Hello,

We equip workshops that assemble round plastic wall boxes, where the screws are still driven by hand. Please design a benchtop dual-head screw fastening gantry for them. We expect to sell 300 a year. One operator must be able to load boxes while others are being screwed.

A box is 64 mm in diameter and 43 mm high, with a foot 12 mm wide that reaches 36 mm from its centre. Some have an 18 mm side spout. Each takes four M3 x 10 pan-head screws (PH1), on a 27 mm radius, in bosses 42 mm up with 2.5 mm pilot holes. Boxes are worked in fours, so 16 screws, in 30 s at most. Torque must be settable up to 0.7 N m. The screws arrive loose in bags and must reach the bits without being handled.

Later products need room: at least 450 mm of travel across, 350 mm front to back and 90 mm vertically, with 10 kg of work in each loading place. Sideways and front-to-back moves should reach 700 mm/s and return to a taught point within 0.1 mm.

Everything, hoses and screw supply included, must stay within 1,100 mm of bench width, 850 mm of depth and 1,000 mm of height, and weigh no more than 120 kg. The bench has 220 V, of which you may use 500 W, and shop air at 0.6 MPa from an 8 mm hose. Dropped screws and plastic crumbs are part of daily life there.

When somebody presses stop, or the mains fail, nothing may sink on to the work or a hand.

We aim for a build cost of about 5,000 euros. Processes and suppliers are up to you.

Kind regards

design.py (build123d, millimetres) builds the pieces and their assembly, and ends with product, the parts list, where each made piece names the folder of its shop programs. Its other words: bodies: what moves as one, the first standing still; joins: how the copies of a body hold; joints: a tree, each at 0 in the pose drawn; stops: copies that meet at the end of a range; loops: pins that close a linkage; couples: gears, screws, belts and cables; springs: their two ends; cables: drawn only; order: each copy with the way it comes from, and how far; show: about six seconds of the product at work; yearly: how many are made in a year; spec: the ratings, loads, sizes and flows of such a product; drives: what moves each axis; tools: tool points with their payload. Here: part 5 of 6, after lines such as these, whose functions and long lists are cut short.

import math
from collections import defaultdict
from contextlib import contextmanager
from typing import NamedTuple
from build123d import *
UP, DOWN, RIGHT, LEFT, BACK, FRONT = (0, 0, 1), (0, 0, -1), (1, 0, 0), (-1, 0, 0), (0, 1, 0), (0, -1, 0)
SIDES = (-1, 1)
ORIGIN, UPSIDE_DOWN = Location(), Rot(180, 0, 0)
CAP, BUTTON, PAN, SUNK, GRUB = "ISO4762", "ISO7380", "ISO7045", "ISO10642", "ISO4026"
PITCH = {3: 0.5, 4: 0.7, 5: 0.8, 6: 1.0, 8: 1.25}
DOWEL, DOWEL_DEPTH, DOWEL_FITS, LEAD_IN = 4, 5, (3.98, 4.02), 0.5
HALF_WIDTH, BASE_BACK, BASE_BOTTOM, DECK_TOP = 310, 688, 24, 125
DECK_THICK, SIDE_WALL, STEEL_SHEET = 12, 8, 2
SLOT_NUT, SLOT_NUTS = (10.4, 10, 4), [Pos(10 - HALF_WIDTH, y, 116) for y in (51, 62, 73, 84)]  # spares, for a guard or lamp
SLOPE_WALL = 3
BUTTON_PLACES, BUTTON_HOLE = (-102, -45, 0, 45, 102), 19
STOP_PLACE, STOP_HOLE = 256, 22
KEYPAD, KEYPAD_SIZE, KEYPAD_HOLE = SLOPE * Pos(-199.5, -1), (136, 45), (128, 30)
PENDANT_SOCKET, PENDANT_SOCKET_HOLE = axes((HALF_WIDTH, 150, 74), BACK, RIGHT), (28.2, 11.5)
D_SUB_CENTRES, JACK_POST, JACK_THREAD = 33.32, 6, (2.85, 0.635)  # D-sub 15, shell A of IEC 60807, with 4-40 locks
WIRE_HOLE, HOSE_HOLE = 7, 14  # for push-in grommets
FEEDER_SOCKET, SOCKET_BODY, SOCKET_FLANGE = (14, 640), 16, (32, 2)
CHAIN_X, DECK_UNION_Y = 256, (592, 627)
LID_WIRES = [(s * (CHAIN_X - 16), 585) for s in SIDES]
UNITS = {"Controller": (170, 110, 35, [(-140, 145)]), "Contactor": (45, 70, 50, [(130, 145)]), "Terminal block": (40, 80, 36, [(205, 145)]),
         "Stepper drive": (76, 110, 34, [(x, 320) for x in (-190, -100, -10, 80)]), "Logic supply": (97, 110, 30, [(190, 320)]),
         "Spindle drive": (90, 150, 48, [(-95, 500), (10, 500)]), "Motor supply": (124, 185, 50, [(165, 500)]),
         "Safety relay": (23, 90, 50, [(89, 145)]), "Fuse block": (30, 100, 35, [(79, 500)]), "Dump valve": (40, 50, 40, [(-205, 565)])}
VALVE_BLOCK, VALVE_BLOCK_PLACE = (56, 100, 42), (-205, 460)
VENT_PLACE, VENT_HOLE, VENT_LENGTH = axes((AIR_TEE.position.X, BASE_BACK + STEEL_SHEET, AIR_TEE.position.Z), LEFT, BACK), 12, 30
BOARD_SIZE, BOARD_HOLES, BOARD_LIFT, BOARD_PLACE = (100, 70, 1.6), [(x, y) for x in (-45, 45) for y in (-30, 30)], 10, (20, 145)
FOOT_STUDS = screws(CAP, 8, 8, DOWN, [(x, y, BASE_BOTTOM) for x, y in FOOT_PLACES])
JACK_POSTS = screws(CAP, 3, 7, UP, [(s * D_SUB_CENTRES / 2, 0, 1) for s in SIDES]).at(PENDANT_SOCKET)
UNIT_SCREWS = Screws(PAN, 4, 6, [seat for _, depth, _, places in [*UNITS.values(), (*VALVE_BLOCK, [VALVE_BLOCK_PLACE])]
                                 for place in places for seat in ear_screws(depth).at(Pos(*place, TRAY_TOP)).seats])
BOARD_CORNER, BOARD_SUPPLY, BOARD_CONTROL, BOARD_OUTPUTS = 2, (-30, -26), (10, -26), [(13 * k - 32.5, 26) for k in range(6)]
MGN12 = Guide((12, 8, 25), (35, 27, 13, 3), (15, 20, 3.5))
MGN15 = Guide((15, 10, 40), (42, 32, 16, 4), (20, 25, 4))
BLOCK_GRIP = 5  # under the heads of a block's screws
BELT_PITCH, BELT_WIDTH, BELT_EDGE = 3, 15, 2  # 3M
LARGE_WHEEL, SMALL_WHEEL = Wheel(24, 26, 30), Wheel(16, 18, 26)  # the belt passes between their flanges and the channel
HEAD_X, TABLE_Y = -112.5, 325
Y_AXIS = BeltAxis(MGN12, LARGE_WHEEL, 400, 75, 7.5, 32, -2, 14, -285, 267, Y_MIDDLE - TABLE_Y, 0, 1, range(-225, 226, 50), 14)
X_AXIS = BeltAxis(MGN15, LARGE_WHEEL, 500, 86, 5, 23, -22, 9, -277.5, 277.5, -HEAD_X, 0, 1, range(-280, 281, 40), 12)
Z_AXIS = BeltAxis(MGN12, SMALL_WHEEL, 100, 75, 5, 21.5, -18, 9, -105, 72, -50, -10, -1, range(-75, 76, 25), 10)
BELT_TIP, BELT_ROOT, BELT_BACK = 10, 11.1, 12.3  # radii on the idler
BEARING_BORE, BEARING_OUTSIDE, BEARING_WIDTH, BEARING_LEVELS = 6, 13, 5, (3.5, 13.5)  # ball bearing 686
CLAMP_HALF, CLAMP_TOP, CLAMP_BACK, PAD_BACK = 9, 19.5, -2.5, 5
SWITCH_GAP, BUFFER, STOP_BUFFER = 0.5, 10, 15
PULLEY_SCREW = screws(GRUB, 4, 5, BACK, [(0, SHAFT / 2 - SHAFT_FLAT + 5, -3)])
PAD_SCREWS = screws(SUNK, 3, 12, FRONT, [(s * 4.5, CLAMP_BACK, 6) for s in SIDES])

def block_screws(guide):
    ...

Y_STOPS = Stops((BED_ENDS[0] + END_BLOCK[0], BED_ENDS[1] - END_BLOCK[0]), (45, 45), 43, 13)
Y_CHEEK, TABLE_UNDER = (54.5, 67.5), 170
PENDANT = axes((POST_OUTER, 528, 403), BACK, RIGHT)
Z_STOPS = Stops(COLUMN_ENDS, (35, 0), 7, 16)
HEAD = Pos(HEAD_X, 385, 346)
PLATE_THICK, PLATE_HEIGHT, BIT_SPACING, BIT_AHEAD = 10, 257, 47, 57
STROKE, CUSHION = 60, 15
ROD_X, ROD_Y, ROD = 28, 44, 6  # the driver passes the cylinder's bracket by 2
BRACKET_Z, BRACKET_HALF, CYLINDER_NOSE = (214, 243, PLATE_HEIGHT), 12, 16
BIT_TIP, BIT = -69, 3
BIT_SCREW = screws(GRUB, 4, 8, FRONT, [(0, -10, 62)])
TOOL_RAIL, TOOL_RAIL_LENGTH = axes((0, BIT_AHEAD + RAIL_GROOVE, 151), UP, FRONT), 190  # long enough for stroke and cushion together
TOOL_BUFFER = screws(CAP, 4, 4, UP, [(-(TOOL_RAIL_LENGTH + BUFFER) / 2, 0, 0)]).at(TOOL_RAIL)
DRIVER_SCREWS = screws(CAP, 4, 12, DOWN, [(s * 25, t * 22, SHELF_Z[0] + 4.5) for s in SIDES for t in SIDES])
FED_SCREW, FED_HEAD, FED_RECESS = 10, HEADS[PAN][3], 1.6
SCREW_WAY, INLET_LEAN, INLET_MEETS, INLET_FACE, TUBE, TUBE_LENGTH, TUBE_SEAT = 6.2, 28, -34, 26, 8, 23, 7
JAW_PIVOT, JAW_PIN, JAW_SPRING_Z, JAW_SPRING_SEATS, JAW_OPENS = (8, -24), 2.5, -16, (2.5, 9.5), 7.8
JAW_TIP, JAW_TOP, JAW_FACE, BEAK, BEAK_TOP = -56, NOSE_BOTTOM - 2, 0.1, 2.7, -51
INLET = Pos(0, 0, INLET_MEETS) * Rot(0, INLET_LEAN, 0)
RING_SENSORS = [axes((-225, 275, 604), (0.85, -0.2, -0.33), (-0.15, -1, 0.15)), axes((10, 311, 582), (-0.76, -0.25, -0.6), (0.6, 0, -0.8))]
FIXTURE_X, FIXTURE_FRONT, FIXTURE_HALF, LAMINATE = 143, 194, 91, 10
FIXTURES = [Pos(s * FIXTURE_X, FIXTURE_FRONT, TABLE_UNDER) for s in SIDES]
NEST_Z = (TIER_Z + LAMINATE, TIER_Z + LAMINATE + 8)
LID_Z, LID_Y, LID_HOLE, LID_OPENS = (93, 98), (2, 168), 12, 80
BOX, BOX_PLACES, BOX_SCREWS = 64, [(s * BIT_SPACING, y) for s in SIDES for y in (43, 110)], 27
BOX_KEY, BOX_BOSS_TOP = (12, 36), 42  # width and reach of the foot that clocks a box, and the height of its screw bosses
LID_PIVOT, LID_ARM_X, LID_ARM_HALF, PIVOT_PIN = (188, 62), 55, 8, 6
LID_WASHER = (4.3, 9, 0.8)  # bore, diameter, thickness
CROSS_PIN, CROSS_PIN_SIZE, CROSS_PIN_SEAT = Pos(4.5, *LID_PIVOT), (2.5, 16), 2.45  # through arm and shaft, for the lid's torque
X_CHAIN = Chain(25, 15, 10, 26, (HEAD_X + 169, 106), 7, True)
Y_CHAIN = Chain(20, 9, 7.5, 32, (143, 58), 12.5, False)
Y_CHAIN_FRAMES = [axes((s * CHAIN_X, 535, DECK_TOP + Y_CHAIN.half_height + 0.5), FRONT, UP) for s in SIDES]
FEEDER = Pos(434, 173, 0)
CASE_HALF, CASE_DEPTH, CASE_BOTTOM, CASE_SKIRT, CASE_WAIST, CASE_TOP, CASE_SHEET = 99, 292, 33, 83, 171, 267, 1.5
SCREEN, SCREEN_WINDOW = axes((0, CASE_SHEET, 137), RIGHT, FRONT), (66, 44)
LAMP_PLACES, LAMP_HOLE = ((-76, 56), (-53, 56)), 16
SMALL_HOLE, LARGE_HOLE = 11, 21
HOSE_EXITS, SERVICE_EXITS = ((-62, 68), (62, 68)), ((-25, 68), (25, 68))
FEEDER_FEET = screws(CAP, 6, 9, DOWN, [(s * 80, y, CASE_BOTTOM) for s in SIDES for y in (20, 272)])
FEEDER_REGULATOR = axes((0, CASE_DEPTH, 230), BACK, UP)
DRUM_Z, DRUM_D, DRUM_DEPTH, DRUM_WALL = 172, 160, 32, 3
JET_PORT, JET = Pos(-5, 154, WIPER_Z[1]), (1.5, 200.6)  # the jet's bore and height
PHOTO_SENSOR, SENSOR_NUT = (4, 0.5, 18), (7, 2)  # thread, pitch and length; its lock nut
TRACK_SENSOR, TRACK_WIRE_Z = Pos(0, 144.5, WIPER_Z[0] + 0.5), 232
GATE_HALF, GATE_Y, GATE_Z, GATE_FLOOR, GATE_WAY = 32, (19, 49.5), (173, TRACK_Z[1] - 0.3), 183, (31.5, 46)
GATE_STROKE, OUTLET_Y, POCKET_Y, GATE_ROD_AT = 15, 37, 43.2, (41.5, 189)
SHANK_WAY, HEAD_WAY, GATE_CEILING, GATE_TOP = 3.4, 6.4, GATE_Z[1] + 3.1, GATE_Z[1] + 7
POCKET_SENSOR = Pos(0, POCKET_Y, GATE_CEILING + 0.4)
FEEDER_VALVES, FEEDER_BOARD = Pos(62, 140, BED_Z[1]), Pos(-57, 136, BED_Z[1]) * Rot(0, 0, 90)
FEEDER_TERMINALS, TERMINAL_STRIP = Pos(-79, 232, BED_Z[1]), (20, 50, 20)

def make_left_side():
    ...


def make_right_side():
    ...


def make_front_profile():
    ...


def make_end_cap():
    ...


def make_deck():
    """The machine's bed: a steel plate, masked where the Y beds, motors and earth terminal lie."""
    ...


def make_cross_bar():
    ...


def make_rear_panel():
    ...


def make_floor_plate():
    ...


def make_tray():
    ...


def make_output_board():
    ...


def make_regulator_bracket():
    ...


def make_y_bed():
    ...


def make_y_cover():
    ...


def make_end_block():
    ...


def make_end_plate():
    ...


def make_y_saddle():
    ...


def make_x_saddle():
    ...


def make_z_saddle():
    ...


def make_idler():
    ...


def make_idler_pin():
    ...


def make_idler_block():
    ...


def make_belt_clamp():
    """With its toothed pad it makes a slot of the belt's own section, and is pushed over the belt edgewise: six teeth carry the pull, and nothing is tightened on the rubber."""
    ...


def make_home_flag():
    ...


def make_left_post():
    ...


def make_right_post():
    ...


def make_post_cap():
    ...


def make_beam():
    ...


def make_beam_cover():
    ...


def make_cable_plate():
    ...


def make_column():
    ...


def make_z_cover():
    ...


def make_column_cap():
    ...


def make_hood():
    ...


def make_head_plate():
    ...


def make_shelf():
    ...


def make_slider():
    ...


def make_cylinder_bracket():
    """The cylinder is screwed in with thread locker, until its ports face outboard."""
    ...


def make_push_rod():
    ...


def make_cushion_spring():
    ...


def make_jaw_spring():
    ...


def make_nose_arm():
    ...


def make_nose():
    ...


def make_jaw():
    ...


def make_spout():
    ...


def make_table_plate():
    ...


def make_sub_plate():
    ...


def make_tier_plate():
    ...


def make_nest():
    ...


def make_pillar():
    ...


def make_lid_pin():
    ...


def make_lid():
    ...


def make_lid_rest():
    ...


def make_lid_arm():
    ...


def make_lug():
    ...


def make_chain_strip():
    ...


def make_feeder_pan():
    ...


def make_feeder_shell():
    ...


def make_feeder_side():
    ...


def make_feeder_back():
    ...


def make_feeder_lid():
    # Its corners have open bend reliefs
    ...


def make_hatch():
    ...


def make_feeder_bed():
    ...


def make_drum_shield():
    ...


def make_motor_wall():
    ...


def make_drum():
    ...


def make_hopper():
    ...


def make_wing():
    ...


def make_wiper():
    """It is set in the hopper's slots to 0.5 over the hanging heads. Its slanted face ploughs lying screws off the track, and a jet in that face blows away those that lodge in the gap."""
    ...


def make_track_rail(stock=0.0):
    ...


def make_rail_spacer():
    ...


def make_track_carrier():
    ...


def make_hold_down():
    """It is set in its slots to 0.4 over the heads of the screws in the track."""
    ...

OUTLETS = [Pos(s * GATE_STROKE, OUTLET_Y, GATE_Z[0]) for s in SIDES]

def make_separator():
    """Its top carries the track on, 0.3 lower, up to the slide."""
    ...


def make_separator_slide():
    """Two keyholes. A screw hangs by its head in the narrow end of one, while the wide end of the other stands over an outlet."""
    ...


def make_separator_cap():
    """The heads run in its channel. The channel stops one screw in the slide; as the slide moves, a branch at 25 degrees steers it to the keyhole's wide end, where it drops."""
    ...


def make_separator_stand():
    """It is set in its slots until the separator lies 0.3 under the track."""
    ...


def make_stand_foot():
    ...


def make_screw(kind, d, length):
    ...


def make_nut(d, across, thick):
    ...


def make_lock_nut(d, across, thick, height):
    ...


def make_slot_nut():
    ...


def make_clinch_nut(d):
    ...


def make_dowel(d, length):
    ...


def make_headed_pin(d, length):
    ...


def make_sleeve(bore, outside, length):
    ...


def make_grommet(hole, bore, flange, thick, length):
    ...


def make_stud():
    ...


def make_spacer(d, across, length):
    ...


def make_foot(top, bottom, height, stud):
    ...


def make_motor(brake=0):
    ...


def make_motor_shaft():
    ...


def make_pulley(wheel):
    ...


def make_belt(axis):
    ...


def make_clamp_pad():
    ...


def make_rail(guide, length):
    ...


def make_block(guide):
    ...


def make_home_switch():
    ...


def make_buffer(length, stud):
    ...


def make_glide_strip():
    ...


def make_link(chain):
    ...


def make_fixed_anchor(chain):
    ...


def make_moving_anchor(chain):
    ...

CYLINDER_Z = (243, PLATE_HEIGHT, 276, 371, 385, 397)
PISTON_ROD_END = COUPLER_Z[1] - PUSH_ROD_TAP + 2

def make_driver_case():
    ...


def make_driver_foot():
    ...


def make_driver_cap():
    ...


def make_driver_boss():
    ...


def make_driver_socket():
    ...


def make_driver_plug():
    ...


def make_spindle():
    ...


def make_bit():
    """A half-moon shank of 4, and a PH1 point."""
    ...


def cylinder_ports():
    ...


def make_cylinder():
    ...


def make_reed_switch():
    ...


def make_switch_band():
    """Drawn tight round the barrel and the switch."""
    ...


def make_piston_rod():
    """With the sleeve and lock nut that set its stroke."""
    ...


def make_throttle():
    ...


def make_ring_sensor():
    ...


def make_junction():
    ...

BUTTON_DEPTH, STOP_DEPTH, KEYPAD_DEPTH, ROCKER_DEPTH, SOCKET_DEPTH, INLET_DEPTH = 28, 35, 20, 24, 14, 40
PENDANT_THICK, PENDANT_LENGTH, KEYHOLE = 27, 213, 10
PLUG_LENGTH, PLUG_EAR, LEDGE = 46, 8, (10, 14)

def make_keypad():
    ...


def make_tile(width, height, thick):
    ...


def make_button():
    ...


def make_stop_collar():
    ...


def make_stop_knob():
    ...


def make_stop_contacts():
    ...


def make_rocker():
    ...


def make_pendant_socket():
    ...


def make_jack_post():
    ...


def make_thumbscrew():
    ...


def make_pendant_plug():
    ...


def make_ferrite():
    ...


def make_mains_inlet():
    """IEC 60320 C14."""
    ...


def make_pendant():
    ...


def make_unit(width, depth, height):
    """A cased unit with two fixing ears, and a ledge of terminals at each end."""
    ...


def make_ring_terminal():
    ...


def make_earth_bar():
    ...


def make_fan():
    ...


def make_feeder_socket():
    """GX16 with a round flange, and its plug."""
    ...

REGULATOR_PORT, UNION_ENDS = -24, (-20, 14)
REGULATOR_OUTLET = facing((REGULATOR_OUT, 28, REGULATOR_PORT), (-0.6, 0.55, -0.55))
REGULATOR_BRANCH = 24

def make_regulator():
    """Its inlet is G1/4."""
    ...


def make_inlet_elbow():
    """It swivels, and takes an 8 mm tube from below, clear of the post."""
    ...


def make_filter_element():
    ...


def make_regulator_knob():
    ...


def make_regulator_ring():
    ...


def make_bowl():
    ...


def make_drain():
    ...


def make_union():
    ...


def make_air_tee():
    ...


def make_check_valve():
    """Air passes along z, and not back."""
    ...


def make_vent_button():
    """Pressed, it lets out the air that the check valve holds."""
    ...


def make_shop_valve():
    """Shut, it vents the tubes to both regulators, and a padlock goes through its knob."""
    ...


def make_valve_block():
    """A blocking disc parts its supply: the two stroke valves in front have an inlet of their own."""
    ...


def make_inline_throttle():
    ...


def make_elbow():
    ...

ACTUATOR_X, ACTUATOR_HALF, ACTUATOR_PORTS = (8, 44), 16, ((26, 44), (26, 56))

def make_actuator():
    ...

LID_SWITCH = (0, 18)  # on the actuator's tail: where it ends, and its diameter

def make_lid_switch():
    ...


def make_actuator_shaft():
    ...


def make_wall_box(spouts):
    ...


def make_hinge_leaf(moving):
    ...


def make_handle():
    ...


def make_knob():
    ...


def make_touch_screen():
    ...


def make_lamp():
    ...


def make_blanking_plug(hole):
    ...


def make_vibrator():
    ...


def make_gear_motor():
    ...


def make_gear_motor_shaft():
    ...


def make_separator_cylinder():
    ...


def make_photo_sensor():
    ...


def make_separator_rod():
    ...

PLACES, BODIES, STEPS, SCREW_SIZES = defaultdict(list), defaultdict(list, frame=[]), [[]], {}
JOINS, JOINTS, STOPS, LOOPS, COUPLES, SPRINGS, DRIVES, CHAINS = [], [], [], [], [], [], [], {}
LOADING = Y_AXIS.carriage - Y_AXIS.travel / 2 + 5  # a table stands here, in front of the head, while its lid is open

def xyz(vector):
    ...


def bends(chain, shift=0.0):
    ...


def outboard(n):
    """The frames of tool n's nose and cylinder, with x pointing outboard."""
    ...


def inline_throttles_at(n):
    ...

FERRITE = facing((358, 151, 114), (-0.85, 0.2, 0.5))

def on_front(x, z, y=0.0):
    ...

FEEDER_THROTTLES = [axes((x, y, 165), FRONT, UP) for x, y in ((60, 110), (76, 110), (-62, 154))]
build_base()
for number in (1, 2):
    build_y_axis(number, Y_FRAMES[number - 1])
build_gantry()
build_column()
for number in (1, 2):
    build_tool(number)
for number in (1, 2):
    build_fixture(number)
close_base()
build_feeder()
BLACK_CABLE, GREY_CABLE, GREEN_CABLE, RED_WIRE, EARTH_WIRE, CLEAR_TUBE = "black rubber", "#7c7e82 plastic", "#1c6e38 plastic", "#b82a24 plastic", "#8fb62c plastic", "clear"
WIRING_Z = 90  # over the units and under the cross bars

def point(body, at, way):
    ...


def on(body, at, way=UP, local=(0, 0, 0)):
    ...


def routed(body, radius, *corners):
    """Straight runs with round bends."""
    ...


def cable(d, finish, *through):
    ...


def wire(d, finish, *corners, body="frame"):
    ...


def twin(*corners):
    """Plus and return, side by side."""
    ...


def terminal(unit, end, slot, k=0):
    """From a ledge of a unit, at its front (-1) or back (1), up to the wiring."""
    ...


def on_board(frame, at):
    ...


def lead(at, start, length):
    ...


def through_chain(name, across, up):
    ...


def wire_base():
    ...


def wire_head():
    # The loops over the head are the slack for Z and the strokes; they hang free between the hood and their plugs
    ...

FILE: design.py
def wire_table(n):
    side, table = SIDES[n - 1], f"table {n}"
    for k, (y, throttle) in enumerate(zip(DECK_UNION_Y, inline_throttles_at(n))):
        x, across, level = side * CHAIN_X, side * (4.6 * k - 2.3), Y_CHAIN_FRAMES[n - 1].position.Z
        corners = [*terminal("Valve block", 1, 2 * n + k - 3), (x, y, WIRING_Z), (x, y, DECK_TOP)]
        port = FIXTURES[n - 1] * Pos(ACTUATOR_PORTS[k][0], LID_PIVOT[0] + ACTUATOR_HALF + 8, ACTUATOR_PORTS[k][1])
        arch = [point("frame", (x, y, DECK_TOP + UNION_ENDS[1] + 3), UP), point("frame", (x + across / 2, y - 15, 157 + 4 * k), FRONT), point("frame", (x + across, 545, level), FRONT)]
        cable(4, CLEAR_TUBE, *routed("frame", 13, *corners), *arch, *through_chain(f"y{n}", across, -1.5),
              on(table, throttle, UP, (0, 0, -17)), on(table, throttle, UP, (0, 0, 17)), point(table, (x - side * 38, 492 + 9 * k, 214 + 8 * k), (-side, 0, 0)),
              point(table, port.position + (side * 12, 46, 0), (-side, -2, 0)), point(table, port.position, FRONT))
    hole, switch = LID_WIRES[n - 1], (FIXTURES[n - 1] * Pos(ACTUATOR_X[0] / 2, LID_PIVOT[0] + LID_SWITCH[1] / 2, LID_PIVOT[1])).position
    cable(2.5, BLACK_CABLE, *routed("frame", 9, *terminal("Controller", 1, n - 10), (*hole, WIRING_Z), (*hole, DECK_TOP + 3)), point("frame", (x - side * 8, hole[1] - 14, 145), (side * 0.4, -1, 0)),
          point("frame", (x, 545, level + 3), FRONT), *through_chain(f"y{n}", 0, 3), point(table, (x - side * 20, 450, 206), (-side, 1, 0.5)), point(table, (x - side * 55, 468, 222), (-side, 0, 0.1)),
          point(table, switch + (side * 12, 52, 0), (-side, -2, 0)), point(table, switch, FRONT))


def wire_feeder():
    at = lambda x, y, z: (FEEDER * Pos(x, y, z)).position
    exits = [at(x, CASE_DEPTH, z) for x, z in HOSE_EXITS]
    loops = [[(-217, 286, 404), (-243, 244, 464), (-246, 220, 520), (-236, 228, 580)], [(-10, 325, 395), (28, 315, 459), (40, 313, 511)]]
    overs = [[(-232, 320, 612)], [(-26, 308, 622), (-100, 297, 653), (-166, 294, 651), (-230, 325, 636)]]
    # Behind the beam the feed tubes hang free and lie loose on the bench, which is their slack for X; their points there are given to the frame
    for k, side in enumerate(SIDES):
        spout, sensor, outlet = outboard(k + 1)[0] * INLET, RING_SENSORS[k], FEEDER * OUTLETS[k]
        inside = [exits[k] + (0, 20, 0), at(side * 62, 262, HOSE_EXITS[k][1]), at(side * 56, 205, 94), at(side * 36, 100, 104), at(side * 30, OUTLET_Y + 4, 110), outlet.position - (0, 0, 30),
                  outlet.position - (0, 0, TUBE_LENGTH - TUBE_SEAT)]
        cable(TUBE, CLEAR_TUBE, on("head", spout, UP, (0, 0, INLET_FACE - TUBE_SEAT + TUBE_LENGTH)), *[("head", p) for p in loops[k]], *[on(f"sensor {k + 1}", sensor, DOWN, (0, 0, z)) for z in (10, 0, -10)],
              *[("head", p) for p in overs[k]], ("head", (-256, 380, 620 + 9 * k)), ("carriage", (-288, 520, 562 + 9 * k)), ("frame", (-316 - 9 * k, 625, 496)), ("frame", (-346 - 9 * k, 700, 380)),
              *routed("frame", 60, (-350 - 9 * k, 725 + 9 * k, 200), (-350 - 9 * k, 725 + 9 * k, 4), (exits[k].X, 725 + 9 * k, 4), (exits[k].X, 600, 4), (exits[k].X, 530, exits[k].Z), inside[0])[:-1],
              *routed("frame", 25, *inside))
    x, y = FEEDER_SOCKET
    service = [at(x, CASE_DEPTH, z) for x, z in SERVICE_EXITS]
    board, level = (lambda p: on_board(FEEDER * FEEDER_BOARD, p)), 112
    rise = lambda p: [p, (*tuple(p)[:2], level)]
    strip = lambda end, slot: (FEEDER * FEEDER_TERMINALS * Pos(6.5 * slot, end * (TERMINAL_STRIP[1] - LEDGE[0]) / 2, LEDGE[1])).position
    valve = lambda end, slot: rise(tuple((FEEDER * FEEDER_VALVES * Pos(6.5 * slot, end * (VALVE_BLOCK[1] - LEDGE[0]) / 2, LEDGE[1])).position))
    cable(5, BLACK_CABLE, point("frame", (x, y, DECK_TOP + 36), UP), point("frame", (x + 22, y + 22, 198), (1, 1, 0)), ("frame", (x + 62, 705, 130)),
          *routed("frame", 20, (x + 80, 712, 50), (x + 90, 712, 2.5), (service[0].X, 660, 2.5), (service[0].X, 560, 2.5), service[0] + (0, 30, 0), at(-25, 277, 68), at(-50, 274, 94), strip(1, 0) + (0, 0, 38), strip(1, 0)))
    wire(4, RED_WIRE, strip(-1, -1), strip(-1, -1) + (0, 0, 40), *rise(board(BOARD_SUPPLY))[::-1])
    wire(4, GREY_CABLE, strip(-1, 1), strip(-1, 1) + (0, 0, 44), at(-84, 190, level), at(-60, 70, 128), *lead(FEEDER * SCREEN * Pos(-32, -10), -14, 28)[::-1])
    air = FEEDER * FEEDER_REGULATOR * REGULATOR_OUTLET
    cable(6, CLEAR_TUBE, on("frame", air, local=(0, 0, REGULATOR_BRANCH)), ("frame", at(-50, 312, 150)), ("frame", at(0, 325, 95)), point("frame", service[1] + (0, 4, 0), FRONT),
          *routed("frame", 19, at(25, 285, 68), at(25, 274, 68), at(74, 262, 88), at(82, 225, level), *valve(1, 2)[::-1])[1:])
    for k, start, *rest in ((0, at(0, 100, 110), at(-40, 100, 110)), (1, at(0, 273, DRUM_Z - 62), at(0, 273, 84), at(-46, 270, 84), at(-48, 200, 84))):  # vibrator, drum
        twin(start - ((14, 0, 0) if k == 0 else (0, 0, 0)), *rest, *rise(board(BOARD_OUTPUTS[k]))[::-1])
    for k in range(4):  # the wiper's jet, with the drum; separator; a blast for each outlet
        twin(*rise(board(BOARD_OUTPUTS[1 + k])), at(-30, 160 + 5 * k, level), *valve(1, -k)[::-1])
    for k, plug in enumerate((BOARD_SUPPLY, BOARD_OUTPUTS[5])):
        twin(*lead(on_front(*LAMP_PLACES[k], CASE_SHEET), -22, 20), at(LAMP_PLACES[k][0], 70, level), *rise(board(plug))[::-1])
        port = at(GATE_HALF + 12 + 14 * k, GATE_ROD_AT[0] + 7, GATE_ROD_AT[1])
        wire(4, CLEAR_TUBE, port, port + (0, 30, 0), *valve(-1, 3 * k - 2)[::-1])
        port, throttle = (FEEDER * OUTLETS[k] * Pos(0, 16, GATE_TOP + 8 - GATE_Z[0])).position, (FEEDER * FEEDER_THROTTLES[k]).position
        wire(4, CLEAR_TUBE, port, port + (0, 36 - 14 * k, 0), (throttle.X, throttle.Y, port.Z), throttle - (0, 0, 32), *valve(-1, 2 + k)[::-1])
    port, throttle = (FEEDER * JET_PORT * Pos(-16, 0, 8)).position, (FEEDER * FEEDER_THROTTLES[2]).position
    wire(4, CLEAR_TUBE, port, (throttle.X, throttle.Y, port.Z), (throttle.X, throttle.Y, 124), at(50, 146, 124), *valve(-1, 0)[::-1])
    screen = lambda y: lead(FEEDER * SCREEN * Pos(-32, y), -14, 24)[::-1]
    top = (FEEDER * POCKET_SENSOR * Pos(0, 0, PHOTO_SENSOR[2])).position
    wire(2, BLACK_CABLE, top, top + (0, 0, 8), at(-30, 56, 222), at(-42, 56, 160), *screen(18))
    top = (FEEDER * TRACK_SENSOR * Pos(0, 0, PHOTO_SENSOR[2])).position
    wire(2, BLACK_CABLE, top, (top.X, top.Y, TRACK_WIRE_Z), at(0, 120, TRACK_WIRE_Z), at(-44, 70, 200), at(-46, 56, 152), *screen(10))
    wire(4, GREY_CABLE, *lead(FEEDER * SCREEN * Pos(-32, 0), -14, 34), *rise(board(BOARD_CONTROL))[::-1])
    grip = PENDANT * Pos(0, -PENDANT_LENGTH, PENDANT_THICK / 2)
    cable(5, BLACK_CABLE, on("frame", PENDANT_SOCKET, local=(0, 0, PLUG_LENGTH)), point("frame", (364, 150, 74), RIGHT), point("frame", (381, 147, 91), UP), on("frame", FERRITE, local=(0, 0, -18)), on("frame", FERRITE, local=(0, 0, 18)),
          point("frame", (323, 185, 124), (0, 1, -0.2)), point("frame", (322, 300, 40), (0, 1, -0.6)), point("frame", (324, 400, 2.5), BACK), point("frame", (335, 490, 2.5), (0.3, 1, 0)),
          point("frame", (353.5, 545, 60), UP), point("frame", grip.position, UP))


# 220 V: inlet with filter and 6 A fuse, rocker, terminal block. Earth goes to a bar on the tray, with a way each for inlet, terminal block (both supplies), deck, both sides, front and rear.
# 48 V 16 A: the motor supply, behind the contactor. Through the fuse block it feeds four stepper drives (3 A a phase, 1 A from the rail, fuse 4 A: X, Z, Y1, Y2) and two servo drives
#   (6 A, fuse 10 A; their 18 A peak is phase current at low speed): 16 A with all at their rating. The green cables carry phases and encoder.
# 24 V 6.5 A: the logic supply. It feeds controller, keypad, pendant, sensors, fan and the safety relay, 1 A in all.
# Switched 24 V, 2.6 A: through the safety relay's contacts. It feeds the output board, the dump valve and, through the deck socket, the whole feeder.
# Stop: both break contacts of the button hold the safety relay, which only the reset button pulls in again. When it drops, the contactor cuts the 48 V, the Z brake closes, the feeder stands,
#   the stroke valves spring back and lift both bits, and the dump valve vents the lids. No software lies in this chain.
# Air: the shop's valve feeds both regulators. From the base's regulator a tee feeds both halves of the manifold, the lid valves through the dump valve and the stroke valves past it, through the check valve. Without current a stroke valve
#   feeds its cylinder's lower port and vents the upper, so the drivers stay up after a stop and with the mains off. If the shop's air fails, the check valve shuts in the air under the pistons, until the vent button lets it out.
# Controller inputs: five buttons, the safety relay's state, the dump valve's pressure switch, four home switches, two lid switches (shut), two reed switches (bit up), two ring sensors, and the
#   feeder's ready and fault. X and Y move only with air, both bits up and that table's lid shut. Z switch, reed switches and ring sensors share a seven-core cable from the junction on the hood.
# Output board, a resettable 0.5 A fuse in each channel: 1 to 4 the valves of both strokes and both lids; 5 the contactor's coil; 6 the Z brake, through the Z drive and its cable.
# The feeder's cable has six cores: switched 24 V, 0 V, a call for each nose, ready and fault. It ends on the feeder's terminals; the supply goes on to its board, and the four signals to the
#   touch screen, which is its controller: screw in the slide, and track full, which stops the drum; a track that stays empty stops it too, and gives the fault.
# The feeder's board: 1 vibrator, 2 drum and the wiper's jet (0.35 A; a stalled drum trips the fuse), 3 separator valve, 4 and 5 the blast valves, 6 the red lamp. The valves of jet and blasts
#   have one port plugged, and the green lamp lies across the supply.
# Each cable holds all cores of its load; only the mains, earth and twin leads are single cores. Air passes inside bought valves and tubes
wire_base()
wire_head()
for number in (1, 2):
    wire_table(number)
wire_feeder()


SHOW_STEP = 6
# The beaks go down through the lid, to 1.8 over the box's boss, so the screw's point is in its hole before they open. A screw is home when its head lies on the box's boss; the cushion takes up what is left of the stroke.
WORKING_Z = round(TABLE_UNDER + NEST_Z[0] + BOX_BOSS_TOP + 1.8 - HEAD.position.Z - JAW_TIP, 1)
SEATED = round(TABLE_UNDER + NEST_Z[0] + BOX_BOSS_TOP + FED_HEAD[1] - FED_RECESS - HEAD.position.Z - BIT_TIP - WORKING_Z, 1)


def run(start, end, seconds):
    """Moves the belt axes in short steps; each chain rolls with its carriage."""
    count, steps = math.ceil(max(abs(end[name] - start[name]) for name in end) / SHOW_STEP), []
    for k in range(1, count + 1):
        move = {name: round(start[name] + (end[name] - start[name]) * k / count, 2) for name in end}
        for name in end:
            chain, bodies, *_, toward_bend = CHAINS[name]
            now, drawn = bends(chain, toward_bend * move[name]), bends(chain)
            move.update({body: round(a - b, 3) for body, a, b in zip(bodies, now, drawn)})
        steps.append({"move": move, "seconds": round(seconds / count, 3), "steady": True})
    return steps


def both(name, value):
    return {f"{name} {n}": value for n in (1, 2)}


def drive_screws(cycle):
    jaws = lambda angle: {f"jaw {k}": angle for k in (1, 2, 3, 4)}
    return [{"move": {"z": WORKING_Z, "separator": -GATE_STROKE}, "seconds": 0.25},
            {"move": {**both("stroke", 0), **both("cushion", SEATED), **both("spindle", 1080 * cycle), **jaws(5), "drum": 60 * cycle}, "seconds": 0.5},
            {"move": {**both("stroke", STROKE), **both("cushion", 0), **jaws(0), "separator": 0, "z": 0}, "seconds": 0.3}]


OVER_LEFT, OVER_RIGHT = (side * FIXTURE_X - HEAD_X for side in SIDES)
ROW = [HEAD.position.Y - BIT_AHEAD - FIXTURE_FRONT - y for y in (BOX_PLACES[1][1] + BOX_SCREWS, BOX_PLACES[1][1] - BOX_SCREWS)]
SHOW = [{"move": both("stroke", STROKE), "seconds": 0.3},
        *run({"x": 0, "y1": 0, "y2": 0}, {"x": OVER_LEFT, "y1": ROW[0], "y2": LOADING}, 0.6), {"move": {"lid 2": LID_OPENS}, "seconds": 0.5}, *drive_screws(1),
        *run({"y1": ROW[0]}, {"y1": ROW[1]}, 0.3), *drive_screws(2), {"move": {"lid 2": 0}, "seconds": 0.5},
        *run({"x": OVER_LEFT, "y1": ROW[1], "y2": LOADING}, {"x": OVER_RIGHT, "y1": LOADING, "y2": ROW[0]}, 1.0), {"move": {"lid 1": LID_OPENS}, "seconds": 0.5}, *drive_screws(3)]


def copies(name, piece):
    return [at * piece for at in PLACES[name]]


if __name__ == "__main__":
    assembly = Compound(children=[
        *copies("Deck", make_deck()),  # Deck
        *copies("Left side", make_left_side()),  # Left side
        *copies("Right side", make_right_side()),  # Right side
        *copies("Cross bar", make_cross_bar()),  # Cross bar
        *copies("Front profile", make_front_profile()),  # Front profile
        *copies("End cap", make_end_cap()),  # End cap
        *copies("Floor plate", make_floor_plate()),  # Floor plate
        *copies("Tray", make_tray()),  # Tray
        *copies("Rear panel", make_rear_panel()),  # Rear panel
        *copies("Output board", make_output_board()),  # Output board
        *copies("Regulator bracket", make_regulator_bracket()),  # Regulator bracket
        *copies("Y bed", make_y_bed()),  # Y bed
        *copies("Y cover", make_y_cover()),  # Y cover
        *copies("End block", make_end_block()),  # End block
        *copies("End plate", make_end_plate()),  # End plate
        *copies("Y saddle", make_y_saddle()),  # Y saddle
        *copies("X saddle", make_x_saddle()),  # X saddle
        *copies("Z saddle", make_z_saddle()),  # Z saddle
        *copies("Idler", make_idler()),  # Idler
        *copies("Idler pin", make_idler_pin()),  # Idler pin
        *copies("Idler block", make_idler_block()),  # Idler block
        *copies("Belt clamp", make_belt_clamp()),  # Belt clamp
        *copies("Home flag", make_home_flag()),  # Home flag
        *copies("Left post", make_left_post()),  # Left post
        *copies("Right post", make_right_post()),  # Right post
        *copies("Post cap", make_post_cap()),  # Post cap
        *copies("Beam", make_beam()),  # Beam
        *copies("Beam cover", make_beam_cover()),  # Beam cover
        *copies("Cable plate", make_cable_plate()),  # Cable plate
        *copies("Column", make_column()),  # Column
        *copies("Z cover", make_z_cover()),  # Z cover
        *copies("Column cap", make_column_cap()),  # Column cap
        *copies("Hood", make_hood()),  # Hood
        *copies("Head plate", make_head_plate()),  # Head plate
        *copies("Shelf", make_shelf()),  # Shelf
        *copies("Slider", make_slider()),  # Slider
        *copies("Cylinder bracket", make_cylinder_bracket()),  # Cylinder bracket
        *copies("Push rod", make_push_rod()),  # Push rod
        *copies("Cushion spring", make_cushion_spring()),  # Cushion spring
        *copies("Nose arm", make_nose_arm()),  # Nose arm
        *copies("Nose", make_nose()),  # Nose
        *copies("Jaw", make_jaw()),  # Jaw
        *copies("Jaw spring", make_jaw_spring()),  # Jaw spring
        *copies("Spout", make_spout()),  # Spout
        *copies("Table plate", make_table_plate()),  # Table plate
        *copies("Sub plate", make_sub_plate()),  # Sub plate
        *copies("Tier plate", make_tier_plate()),  # Tier plate
        *copies("Nest", make_nest()),  # Nest
        *copies("Pillar", make_pillar()),  # Pillar
        *copies("Lid", make_lid()),  # Lid
        *copies("Lid pin", make_lid_pin()),  # Lid pin
        *copies("Lid rest", make_lid_rest()),  # Lid rest
        *copies("Lid arm", make_lid_arm()),  # Lid arm
        *copies("Lug", make_lug()),  # Lug
        *copies("Chain strip", make_chain_strip()),  # Chain strip
        *copies("Feeder pan", make_feeder_pan()),  # Feeder pan
        *copies("Feeder shell", make_feeder_shell()),  # Feeder shell
        *copies("Feeder side", make_feeder_side()),  # Feeder side
        *copies("Feeder back", make_feeder_back()),  # Feeder back
        *copies("Feeder lid", make_feeder_lid()),  # Feeder lid
        *copies("Hatch", make_hatch()),  # Hatch
        *copies("Feeder bed", make_feeder_bed()),  # Feeder bed
        *copies("Drum shield", make_drum_shield()),  # Drum shield
        *copies("Motor wall", make_motor_wall()),  # Motor wall
        *copies("Drum", make_drum()),  # Drum
        *copies("Hopper", make_hopper()),  # Hopper
        *copies("Track rail", make_track_rail()),  # Track rail
        *copies("Track carrier", make_track_carrier()),  # Track carrier
        *copies("Hold down", make_hold_down()),  # Hold down
        *copies("Separator", make_separator()),  # Separator
        *copies("Separator slide", make_separator_slide()),  # Separator slide
        *copies("Separator cap", make_separator_cap()),  # Separator cap
        *copies("Separator stand", make_separator_stand()),  # Separator stand
        *copies("Stand foot", make_stand_foot()),  # Stand foot
        *copies("Wing", make_wing()),  # Wing
        *copies("Rail spacer", make_rail_spacer()),  # Rail spacer
        *copies("Wiper", make_wiper()),  # Wiper
        *copies("Hose grommet", make_grommet(HOSE_HOLE, 8.6, 17, 1.2, 4)),  # Hose grommet
        *copies("Dowel", make_dowel(DOWEL, 2 * DOWEL_DEPTH)),  # Dowel
        *copies("Earth terminal", make_ring_terminal()),  # Earth terminal
        *copies("Foot", make_foot(30, 26, BASE_BOTTOM, FOOT_STUDS)),  # Foot
        *copies("Button", make_button()),  # Button
        *copies("Button nut", make_nut(BUTTON_HOLE, 22, 3)),  # Button nut
        *copies("Stop collar", make_stop_collar()),  # Stop collar
        *copies("Stop knob", make_stop_knob()),  # Stop knob
        *copies("Stop contacts", make_stop_contacts()),  # Stop contacts
        *copies("Keypad", make_keypad()),  # Keypad
        *copies("Keypad face", make_tile(KEYPAD_SIZE[0] - 6, KEYPAD_SIZE[1] - 6, 0.6)),  # Keypad face
        *copies("Blue key", make_tile(11.5, 9, 0.6)),  # Blue key
        *copies("Green key", make_tile(11.5, 9, 0.6)),  # Green key
        *copies("Keypad display", make_tile(30, 18, 0.4)),  # Keypad display
        *copies("Rocker switch", make_rocker()),  # Rocker switch
        *copies("Pendant socket", make_pendant_socket()),  # Pendant socket
        *copies("Pendant plug", make_pendant_plug()),  # Pendant plug
        *copies("Mains inlet", make_mains_inlet()),  # Mains inlet
        *copies("Deck union", make_union()),  # Deck union
        *copies("Feeder socket", make_feeder_socket()),  # Feeder socket
        *copies("Regulator", make_regulator()),  # Regulator
        *copies("Regulator knob", make_regulator_knob()),  # Regulator knob
        *copies("Regulator bowl", make_bowl()),  # Regulator bowl

        *copies("Regulator drain", make_drain()),  # Regulator drain
        *copies("Regulator ring", make_regulator_ring()),  # Regulator ring
        *copies("Wire grommet", make_grommet(WIRE_HOLE, 5, 8.6, 0.6, 5.5)),  # Wire grommet
        *copies("Y rail", make_rail(MGN12, Y_AXIS.rail)),  # Y rail
        *copies("Motor", make_motor()),  # Motor
        *copies("Motor shaft", make_motor_shaft()),  # Motor shaft
        *copies("Pulley 24", make_pulley(LARGE_WHEEL)),  # Pulley 24
        *copies("Bearing inner ring", make_sleeve(BEARING_BORE, 8.2, BEARING_WIDTH)),  # Bearing inner ring
        *copies("Bearing outer ring", make_sleeve(8.6, BEARING_OUTSIDE, BEARING_WIDTH)),  # Bearing outer ring
        *copies("Y belt", make_belt(Y_AXIS)),  # Y belt
        *copies("Clamp pad", make_clamp_pad()),  # Clamp pad
        *copies("Guide block 12", make_block(MGN12)),  # Guide block 12
        *copies("Home switch", make_home_switch()),  # Home switch
        *copies("Buffer", make_buffer(BUFFER, TOOL_BUFFER.length)),  # Buffer
        *copies("X rail", make_rail(MGN15, X_AXIS.rail)),  # X rail
        *copies("X belt", make_belt(X_AXIS)),  # X belt
        *copies("Guide block 15", make_block(MGN15)),  # Guide block 15
        *copies("Z rail", make_rail(MGN12, Z_AXIS.rail)),  # Z rail
        *copies("Brake motor", make_motor(brake=20)),  # Brake motor
        *copies("Brake motor shaft", make_motor_shaft()),  # Brake motor shaft
        *copies("Pulley 16", make_pulley(SMALL_WHEEL)),  # Pulley 16
        *copies("Z belt", make_belt(Z_AXIS)),  # Z belt
        *copies("Clinch nut M3", make_clinch_nut(3)),  # Clinch nut M3
        *copies("Sensor junction", make_junction()),  # Sensor junction
        *copies("X chain foot", make_fixed_anchor(X_CHAIN)),  # X chain foot
        *copies("X chain head", make_moving_anchor(X_CHAIN)),  # X chain head
        *copies("X chain link", make_link(X_CHAIN)),  # X chain link
        *copies("Tool rail", make_rail(MGN12, TOOL_RAIL_LENGTH)),  # Tool rail
        *copies("Cylinder", make_cylinder()),  # Cylinder
        *copies("Piston rod", make_piston_rod()),  # Piston rod
        *copies("Thin nut M6", make_nut(6, 10, 3)),  # Thin nut M6
        *copies("Throttle", make_throttle()),  # Throttle
        *copies("Lock nut M5", make_lock_nut(5, 8, 4.7, 6.2)),  # Lock nut M5
        *copies("Driver boss", make_driver_boss()),  # Driver boss
        *copies("Spindle", make_spindle()),  # Spindle
        *copies("Driver case", make_driver_case()),  # Driver case
        *copies("Driver foot", make_driver_foot()),  # Driver foot
        *copies("Driver cap", make_driver_cap()),  # Driver cap
        *copies("Driver socket", make_driver_socket()),  # Driver socket
        *copies("Driver plug", make_driver_plug()),  # Driver plug
        *copies("Bit", make_bit()),  # Bit
        *copies("Jaw pin", make_headed_pin(JAW_PIN, 18)),  # Jaw pin
        *copies("Ring sensor", make_ring_sensor()),  # Ring sensor
        *copies("Pivot pin", make_dowel(PIVOT_PIN, 28)),  # Pivot pin
        *copies("Lid actuator", make_actuator()),  # Lid actuator
        *copies("Lid actuator shaft", make_actuator_shaft()),  # Lid actuator shaft
        *copies("Plain box", make_wall_box(())),  # Plain box
        *copies("Y chain foot", make_fixed_anchor(Y_CHAIN)),  # Y chain foot
        *copies("Y chain head", make_moving_anchor(Y_CHAIN)),  # Y chain head
        *copies("Y chain link", make_link(Y_CHAIN)),  # Y chain link
        *copies("Inline throttle", make_inline_throttle()),  # Inline throttle
        *copies("Spouted box", make_wall_box((0,))),  # Spouted box
        *copies("Standoff", make_sleeve(4, 7.1, 10)),  # Standoff
        *copies("Clinch nut M4", make_clinch_nut(4)),  # Clinch nut M4
        *copies("Controller", make_unit(*UNITS["Controller"][:3])),  # Controller
        *copies("Contactor", make_unit(*UNITS["Contactor"][:3])),  # Contactor
        *copies("Terminal block", make_unit(*UNITS["Terminal block"][:3])),  # Terminal block
        *copies("Stepper drive", make_unit(*UNITS["Stepper drive"][:3])),  # Stepper drive
        *copies("Logic supply", make_unit(*UNITS["Logic supply"][:3])),  # Logic supply
        *copies("Spindle drive", make_unit(*UNITS["Spindle drive"][:3])),  # Spindle drive
        *copies("Motor supply", make_unit(*UNITS["Motor supply"][:3])),  # Motor supply
        *copies("Valve block", make_valve_block()),  # Valve block
        *copies("Board spacer", make_spacer(3, 5, BOARD_LIFT)),  # Board spacer
        *copies("Fan", make_fan()),  # Fan
        *copies("Pendant", make_pendant()),  # Pendant
        *copies("Pendant screen", make_tile(90, 66, 0.6)),  # Pendant screen
        *copies("Ferrite", make_ferrite()),  # Ferrite
        *copies("Feeder valves", make_unit(*VALVE_BLOCK)),  # Feeder valves
        *copies("Vibrator", make_vibrator()),  # Vibrator
        *copies("Lock nut M3", make_lock_nut(3, 5.5, 2.4, 4)),  # Lock nut M3
        *copies("Gear motor", make_gear_motor()),  # Gear motor
        *copies("Gear motor shaft", make_gear_motor_shaft()),  # Gear motor shaft
        *copies("Separator cylinder", make_separator_cylinder()),  # Separator cylinder
        *copies("Separator rod", make_separator_rod()),  # Separator rod
        *copies("Blast elbow", make_elbow()),  # Blast elbow
        *copies("Feeder foot", make_foot(24, 19, CASE_BOTTOM, FEEDER_FEET)),  # Feeder foot
        *copies("Green lamp", make_lamp()),  # Green lamp
        *copies("Lamp nut", make_nut(LAMP_HOLE, 19, 3)),  # Lamp nut
        *copies("Red lamp", make_lamp()),  # Red lamp
        *copies("Small plug", make_blanking_plug(SMALL_HOLE)),  # Small plug
        *copies("Large plug", make_blanking_plug(LARGE_HOLE)),  # Large plug
        *copies("Clinch stud", make_stud()),  # Clinch stud
        *copies("Touch screen", make_touch_screen()),  # Touch screen
        *copies("Nut M3", make_nut(3, 5.5, 2.4)),  # Nut M3
        *copies("Handle", make_handle()),  # Handle
        *copies("Nut M4", make_nut(4, 7, 3.2)),  # Nut M4
        *copies("Blue knob", make_regulator_knob()),  # Blue knob
        *copies("Lid knob", make_knob()),  # Lid knob
        *copies("Hinge leaf", make_hinge_leaf(moving=False)),  # Hinge leaf
        *copies("Hinge flap", make_hinge_leaf(moving=True)),  # Hinge flap
        *copies("Stop buffer", make_buffer(STOP_BUFFER, 5)),  # Stop buffer
        *copies("Stop rod 45", make_spacer(4, 7, Y_STOPS.rods[0])),  # Stop rod 45
        *copies("Stop rod 35", make_spacer(4, 7, Z_STOPS.rods[0])),  # Stop rod 35
        *copies("Glide strip", make_glide_strip()),  # Glide strip
        *copies("Bearing spacer", make_sleeve(BEARING_BORE + 0.1, 8, BEARING_LEVELS[1] - BEARING_LEVELS[0] - BEARING_WIDTH)),  # Bearing spacer
        *copies("Switch band", make_switch_band()),  # Switch band
        *copies("Reed switch", make_reed_switch()),  # Reed switch
        *copies("Lid switch", make_lid_switch()),  # Lid switch
        *copies("Washer M4", make_sleeve(*LID_WASHER)),  # Washer M4
        *copies("Slot nut", make_slot_nut()),  # Slot nut
        *copies("Cross pin", make_dowel(*CROSS_PIN_SIZE)),  # Cross pin
        *copies("Jack post", make_jack_post()),  # Jack post
        *copies("Thumbscrew", make_thumbscrew()),  # Thumbscrew
        *copies("Earth bar", make_earth_bar()),  # Earth bar
        *copies("Inlet elbow", make_inlet_elbow()),  # Inlet elbow
        *copies("Filter element", make_filter_element()),  # Filter element
        *copies("Safety relay", make_unit(*UNITS["Safety relay"][:3])),  # Safety relay
        *copies("Fuse block", make_unit(*UNITS["Fuse block"][:3])),  # Fuse block
        *copies("Dump valve", make_unit(*UNITS["Dump valve"][:3])),  # Dump valve
        *copies("Air tee", make_air_tee()),  # Air tee
        *copies("Check valve", make_check_valve()),  # Check valve
        *copies("Shop valve", make_shop_valve()),  # Shop valve
        *copies("Vent button", make_vent_button()),  # Vent button
        *copies("Vent nut", make_nut(VENT_HOLE, 17, 3)),  # Vent nut
        *copies("Feeder terminals", make_unit(*TERMINAL_STRIP)),  # Feeder terminals
        *copies("Sensor nut", make_nut(PHOTO_SENSOR[0], *SENSOR_NUT)),  # Sensor nut
        *copies("Photo sensor", make_photo_sensor()),  # Photo sensor
        *copies("Button screw M3x5", make_screw(BUTTON, 3, 5)),  # Button screw M3x5
        *copies("Button screw M4x8", make_screw(BUTTON, 4, 8)),  # Button screw M4x8
        *copies("Button screw M5x20", make_screw(BUTTON, 5, 20)),  # Button screw M5x20
        *copies("Cap screw M3x8", make_screw(CAP, 3, 8)),  # Cap screw M3x8
        *copies("Cap screw M3x10", make_screw(CAP, 3, 10)),  # Cap screw M3x10
        *copies("Cap screw M3x12", make_screw(CAP, 3, 12)),  # Cap screw M3x12
        *copies("Cap screw M3x14", make_screw(CAP, 3, 14)),  # Cap screw M3x14
        *copies("Cap screw M3x16", make_screw(CAP, 3, 16)),  # Cap screw M3x16
        *copies("Cap screw M4x8", make_screw(CAP, 4, 8)),  # Cap screw M4x8
        *copies("Cap screw M4x10", make_screw(CAP, 4, 10)),  # Cap screw M4x10
        *copies("Cap screw M4x12", make_screw(CAP, 4, 12)),  # Cap screw M4x12
        *copies("Cap screw M4x14", make_screw(CAP, 4, 14)),  # Cap screw M4x14
        *copies("Cap screw M4x16", make_screw(CAP, 4, 16)),  # Cap screw M4x16
        *copies("Cap screw M4x20", make_screw(CAP, 4, 20)),  # Cap screw M4x20
        *copies("Cap screw M4x40", make_screw(CAP, 4, 40)),  # Cap screw M4x40
        *copies("Cap screw M5x12", make_screw(CAP, 5, 12)),  # Cap screw M5x12
        *copies("Cap screw M5x14", make_screw(CAP, 5, 14)),  # Cap screw M5x14
        *copies("Cap screw M5x16", make_screw(CAP, 5, 16)),  # Cap screw M5x16
        *copies("Cap screw M5x20", make_screw(CAP, 5, 20)),  # Cap screw M5x20
        *copies("Cap screw M6x12", make_screw(CAP, 6, 12)),  # Cap screw M6x12
        *copies("Cap screw M6x16", make_screw(CAP, 6, 16)),  # Cap screw M6x16
        *copies("Countersunk screw M3x6", make_screw(SUNK, 3, 6)),  # Countersunk screw M3x6
        *copies("Countersunk screw M3x10", make_screw(SUNK, 3, 10)),  # Countersunk screw M3x10
        *copies("Countersunk screw M3x12", make_screw(SUNK, 3, 12)),  # Countersunk screw M3x12
        *copies("Countersunk screw M4x14", make_screw(SUNK, 4, 14)),  # Countersunk screw M4x14
        *copies("Countersunk screw M4x16", make_screw(SUNK, 4, 16)),  # Countersunk screw M4x16
        *copies("Pan screw M3x5", make_screw(PAN, 3, 5)),  # Pan screw M3x5
        *copies("Pan screw M3x6", make_screw(PAN, 3, 6)),  # Pan screw M3x6
        *copies("Pan screw M3x8", make_screw(PAN, 3, 8)),  # Pan screw M3x8
        *copies("Pan screw M4x6", make_screw(PAN, 4, 6)),  # Pan screw M4x6
        *copies("Pan screw M4x8", make_screw(PAN, 4, 8)),  # Pan screw M4x8
        *copies("Pan screw M4x10", make_screw(PAN, 4, 10)),  # Pan screw M4x10
        *copies("Pan screw M4x12", make_screw(PAN, 4, 12)),  # Pan screw M4x12
        *copies("Set screw M4x5", make_screw(GRUB, 4, 5)),  # Set screw M4x5
        *copies("Set screw M4x6", make_screw(GRUB, 4, 6)),  # Set screw M4x6
        *copies("Set screw M4x8", make_screw(GRUB, 4, 8)),  # Set screw M4x8
        *copies("Set screw M4x10", make_screw(GRUB, 4, 10)),  # Set screw M4x10
    ])


# ================================================================ the product

ALUMINIUM, EXTRUSION = ("aluminium 6061-T6", "aluminium"), ("aluminium 6063-T6", "aluminium")
STAINLESS, TURNED_STAINLESS, SPRING_WIRE = ("stainless steel 304", "stainless steel"), ("stainless steel 303", "stainless steel"), ("stainless steel 304", "stainless steel")
SHEET_STEEL, WHITE_STEEL, GALVANISED = ("steel DC01", "#b9bbc0 paint"), ("steel DC01", "#eceef4 paint"), ("galvanised steel DX51D", "zinc steel")
PLATED, PLATED_PLATE, HARD_STEEL = ("steel DC01", "zinc steel"), ("mild steel S235", "zinc steel"), ("stainless steel 420", "steel")
PHENOLIC, GREEN_LAMINATE, ACETAL, BOARD_STOCK = ("phenolic laminate", "#a8501c plastic"), ("phenolic laminate", "#55a09a plastic"), ("acetal (POM)", "#e9e3cc plastic"), ("FR4", "#1d6b3a plastic")
TOUGH_STEEL, PAINTED_PLATE = ("alloy steel 42CrMo4", "steel"), ("mild steel S235", "#c4c6cb paint")
BLACK, CHROME, STEEL = "#17171a plastic", "chrome", "stainless steel"


def made(stock, *names):
    return {name: {"folder": name.lower().replace(" ", "_"), "material": stock[0], "finish": stock[1]} for name in names}


def part(material, finish, grams, *threads, **words):
    return {"material": material, "finish": finish, "grams": grams, **({"threads": list(threads)} if threads else {}), **words}


def bought(what, parts):
    return {name: {"bought": what, **words} for name, words in parts.items()}


def thread(male, d, start, end, pitch=None, at=ORIGIN):
    return {"male": male, "d": d, "pitch": pitch or PITCH[d], "from": xyz((at * Pos(0, 0, start)).position), "to": xyz((at * Pos(0, 0, end)).position)}


def holes_for(pattern, start, end):
    return [thread(False, pattern.d, -start, -end, at=seat) for seat in pattern.seats]


def block_holes(guide):
    return holes_for(block_screws(guide), BLOCK_GRIP, BLOCK_GRIP + guide.holes[2])


PIECES = {
    **made(ALUMINIUM, "End block", "Y saddle", "X saddle", "Z saddle", "Idler", "Belt clamp", "Column cap", "Head plate", "Shelf",
           "Slider", "Cylinder bracket", "Nose arm", "Lug", "Motor wall", "Drum", "Track carrier", "Separator stand"),
    **made(EXTRUSION, "Left side", "Right side", "Front profile", "Y bed", "Y cover", "Left post", "Right post", "Beam", "Beam cover", "Column", "Z cover"),
    **made(STAINLESS, "End cap", "End plate", "Home flag", "Post cap", "Cable plate", "Hood", "Hopper", "Hold down", "Wing"),
    **made(SHEET_STEEL, "Floor plate", "Rear panel"),
    **made(GALVANISED, "Tray"),
    **made(BOARD_STOCK, "Output board"),
    **made(PLATED, "Regulator bracket", "Chain strip", "Drum shield", "Stand foot"),
    **made(TOUGH_STEEL, "Idler pin", "Idler block", "Nose", "Separator", "Separator slide", "Separator cap", "Wiper"),
    **made(TURNED_STAINLESS, "Push rod", "Spout", "Pillar", "Lid pin", "Rail spacer"),
    **made(SPRING_WIRE, "Cushion spring", "Jaw spring"),
    **made(HARD_STEEL, "Jaw", "Track rail"),
    **made(PHENOLIC, "Table plate", "Sub plate", "Tier plate"),
    **made(ACETAL, "Nest", "Lid arm"),
    **made(GREEN_LAMINATE, "Lid", "Lid rest"),
    **made(WHITE_STEEL, "Feeder pan", "Feeder shell", "Feeder side", "Feeder back", "Feeder lid", "Hatch"),
    **made(PLATED_PLATE, "Feeder bed", "Cross bar"),
    **made(PAINTED_PLATE, "Deck"),
    **{name: {"bought": f"{kind} M{d}x{length}", "finish": STEEL} for name, (kind, d, length) in SCREW_SIZES.items()},
    **{name: {"bought": standard} for name, standard in {
        "Nut M3": "ISO4032 M3", "Nut M4": "ISO4032 M4", "Lock nut M3": "ISO10511 M3", "Lock nut M5": "ISO7040 M5", "Thin nut M6": "ISO4035 M6", "Clinch nut M3": "CLINCH M3", "Clinch nut M4": "CLINCH M4",
        "Washer M4": "ISO7089 M4", "Cross pin": "ISO2338 2.5x16", "Pivot pin": "ISO2338 6x28", "Dowel": "ISO2338 4x10",
        "Standoff": "STANDOFF M4x10", "Bearing inner ring": "BEARING 686", "Bearing outer ring": "BEARING 686"}.items()},
    "Clinch stud": {"bought": "STUD M3x10", "finish": WHITE_STEEL[1]},
    **bought("linear guide MGN12", {"Y rail": part("steel", "steel", 315), "Z rail": part("steel", "steel", 118), "Tool rail": part("steel", "steel", 122),
                                    "Guide block 12": part("steel", "steel", 36, *block_holes(MGN12))}),
    **bought("linear guide MGN15", {"X rail": part("steel", "steel", 631), "Guide block 15": part("steel", "steel", 60, *block_holes(MGN15))}),
    **bought("stepper motor 57 x 76, 2 N m, 48 V 3 A", {"Motor": part("steel", "#222226 paint", 1080), "Motor shaft": part("steel", "steel", 20)}),
    **bought("stepper motor 57 x 56, 1.3 N m, 48 V 3 A, with slim spring brake 1.3 N m, 24 V 7 W", {"Brake motor": part("steel", "#222226 paint", 1130), "Brake motor shaft": part("steel", "steel", 20)}),
    **{f"Pulley {wheel.teeth}": {"bought": f"timing pulley 3M, {wheel.teeth} teeth, bore 8", **part("aluminium", "aluminium", grams, *holes_for(PULLEY_SCREW, 0, 4.4))}
       for wheel, grams in ((LARGE_WHEEL, 20), (SMALL_WHEEL, 9))},
    **{f"{key} belt": {"bought": f"timing belt 3M x 15, {round(2 * (axis.idler - axis.motor) + (LARGE_WHEEL.teeth + axis.wheel.teeth) / 2 * BELT_PITCH)} long", **part("rubber", "black rubber", round((axis.idler - axis.motor) / 12))}
       for key, axis in (("X", X_AXIS), ("Y", Y_AXIS), ("Z", Z_AXIS))},
    **bought("toothed belt clamp plate 3M", {"Clamp pad": part("aluminium", "aluminium", 3.5, *holes_for(PAD_SCREWS, PAD_BACK - CLAMP_BACK, BELT_ROOT - CLAMP_BACK))}),
    **bought("slotted optical switch 24 V 15 mA", {"Home switch": part("PBT", BLACK, 2)}),
    **bought("polyurethane buffer 10 x 10, stud M4", {"Buffer": part("TPU", "#d8d4bc plastic", 1.4, thread(True, 4, 0, -4))}),
    **bought("polyurethane buffer 10 x 15, 95 Shore A, stud M4", {"Stop buffer": part("TPU", "#d8d4bc plastic", 2, thread(True, 4, 0, -5))}),
    **{f"Stop rod {length}": {"bought": f"steel hexagon spacer M4 x {length}", **part("steel", "zinc steel", round(0.33 * length), thread(True, 4, 0, -5), thread(False, 4, length, length - 6))}
       for length in (Y_STOPS.rods[0], Z_STOPS.rods[0])},
    **bought("self-adhesive polyamide glide strip 8 x 1.2", {"Glide strip": part("PA6", "#f2f2f6 plastic", 0.7)}),
    **bought("sliding T-nut M4, for slot 6", {"Slot nut": part("steel", "zinc steel", 3.5, thread(False, 4, SLOT_NUT[2] + 3.5, 0))}),
    **bought("bearing spacer 6 x 8 x 5", {"Bearing spacer": part("steel", "steel", 0.8)}),
    **bought("grooved pin with round head 2.5 x 18", {"Jaw pin": part("stainless steel", STEEL, 0.8)}),
    **bought("reed switch 24 V 50 mA, for round cylinders", {"Reed switch": part("PA6", BLACK, 1)}),
    **bought("stainless band clamp for a switch on cylinder 16", {"Switch band": part("stainless steel", STEEL, 1, flexible=True)}),
    **bought("diffuse photo sensor M4 x 0.5, 24 V 10 mA", {"Photo sensor": part("stainless steel", STEEL, 1.5, thread(True, PHOTO_SENSOR[0], PHOTO_SENSOR[2], 0, PHOTO_SENSOR[1]))}),
    **bought("thin nut M4 x 0.5", {"Sensor nut": part("stainless steel", STEEL, 0.5, thread(False, PHOTO_SENSOR[0], SENSOR_NUT[1], 0, PHOTO_SENSOR[1]))}),
    **bought("closed drag chain 17 x 21, pitch 25", {name: part("PA6", BLACK, 5.5) for name in ("X chain link", "X chain foot", "X chain head")}),
    **bought("drag chain 12 x 10, pitch 20", {name: part("PA6", BLACK, 3) for name in ("Y chain link", "Y chain foot", "Y chain head")}),
    **bought("servo screwdriver SDL-1800, 48 V 200 W, with encoder and bit chuck", {
        "Driver case": part("aluminium", "#0b86c4 paint", 950), "Driver foot": part("aluminium", "#141416 paint", 130, *holes_for(DRIVER_SCREWS, 3.5, 13.5)),
        "Driver cap": part("aluminium", "#141416 paint", 60), "Driver boss": part("steel", STEEL, 130), "Spindle": part("steel", STEEL, 55, *holes_for(BIT_SCREW, 0, 8)),
        "Driver socket": part("zinc", CHROME, 18), "Driver plug": part("PVC", BLACK, 10)}),
    **bought("hardened screwdriver bit PH1 x 144, half-moon shank 4", {"Bit": part("tool steel", "blackened steel", 9)}),
    **bought("air cylinder 16 x 60, adjustable stroke, 0.7 MPa", {
        "Cylinder": part("stainless steel", STEEL, 125, thread(True, CYLINDER_NOSE, CYLINDER_Z[1], CYLINDER_Z[0], 1.5), *holes_for(cylinder_ports(), 0, 5)),
        "Piston rod": part("stainless steel", STEEL, 125, thread(True, ROD, PISTON_ROD_END + 16, PISTON_ROD_END))}),
    **bought("elbow throttle M5, for tube 4", {"Throttle": part("PBT", BLACK, 8, thread(True, 5, 0, -4))}),
    **bought("inline throttle for tube 4", {"Inline throttle": part("PBT", BLACK, 7)}),
    **bought("elbow M5, for tube 4", {"Blast elbow": part("PBT", BLACK, 4, thread(True, 5, 0, -3.5))}),
    **bought("bulkhead union M10 x 1, for tube 4", {"Deck union": part("brass", CHROME, 14, thread(True, 10, 0, -DECK_THICK, 1))}),
    **bought("inductive ring sensor 24 V 10 mA", {"Ring sensor": part("ABS", "#f2bd12 plastic", 45)}),
    **bought("sensor junction box 24 V, 6 ways", {"Sensor junction": part("PBT", BLACK, 18)}),
    **bought("vane air actuator, 0.7 N m at 0.5 MPa, with cross-drilled shaft and position switch 24 V", {
        "Lid actuator": part("aluminium", "aluminium", 160), "Lid actuator shaft": part("steel", "steel", 12), "Lid switch": part("PBT", BLACK, 4)}),
    **bought("round wall box 64", {"Plain box": part("PP", BLACK, 20, prop=True)}),
    **bought("round wall box 64 with spout", {"Spouted box": part("PP", "#1670c0 plastic", 21, prop=True)}),
    **bought("metal push button 19, 24 V", {"Button": part("stainless steel", CHROME, 22, thread(True, BUTTON_HOLE, 0, -BUTTON_DEPTH, 1))}),
    **bought("panel nut M19 x 1", {"Button nut": part("brass", "zinc steel", 3, thread(False, BUTTON_HOLE, 0, 3, 1))}),
    **bought("emergency stop head 22", {"Stop collar": part("PA6", "#f0a414 plastic", 18, thread(True, STOP_HOLE, 0, -16, 1)), "Stop knob": part("PA6", "#dc3a3c plastic", 12)}),
    **bought("stop switch block, two break contacts, 24 V 3 A", {"Stop contacts": part("PA6", BLACK, 28, thread(False, STOP_HOLE, -SLOPE_WALL, -17, 1))}),
    **bought("snap-in membrane keypad with display, 24 V 2 W", {
        "Keypad": part("ABS", "brass", 85), "Keypad face": part("PET", BLACK, 4), "Blue key": part("PET", "#2f8fe0 plastic", 0.08), "Green key": part("PET", "#1f8a66 plastic", 0.08),
        "Keypad display": part("PET", "#4a5058 plastic", 0.3)}),
    **bought("snap-in rocker switch, two poles, 250 V 16 A", {"Rocker switch": part("PA6", BLACK, 16)}),
    **bought("D-sub 15 socket", {"Pendant socket": part("steel", CHROME, 11)}),
    **bought("D-sub jack post, 4-40 inside, stud M3", {"Jack post": part("brass", CHROME, 1, thread(True, 3, 0, -JACK_POSTS.length), thread(False, JACK_THREAD[0], JACK_POST, 1, JACK_THREAD[1]))}),
    **bought("moulded D-sub 15 plug", {"Pendant plug": part("PVC", BLACK, 18)}),
    **bought("D-sub thumbscrew 4-40", {"Thumbscrew": part("steel", BLACK, 2.5, thread(True, JACK_THREAD[0], -PLUG_EAR + 2, -PLUG_EAR - 4, JACK_THREAD[1]))}),
    **bought("cable ferrite", {"Ferrite": part("ferrite", BLACK, 20)}),
    **bought("mains inlet C14 with filter and fuse, 250 V 6 A", {"Mains inlet": part("PA6", BLACK, 55)}),
    **bought("GX16 socket with plug", {"Feeder socket": part("zinc", CHROME, 30)}),
    **bought("teach pendant 24 V 3 W", {"Pendant": part("ABS", BLACK, 450), "Pendant screen": part("PC", "#8a9094 plastic", 4)}),
    **bought("four-axis motion controller 24 V 8 W", {"Controller": part("steel", "#30343a paint", 700)}),
    **bought("contactor 230 V 9 A, coil 24 V", {"Contactor": part("PA6", "#d4d4d0 plastic", 260)}),
    **bought("safety relay, two channels, manual reset, 24 V 2 W, three contacts 6 A", {"Safety relay": part("PA6", "#e0b818 plastic", 170)}),
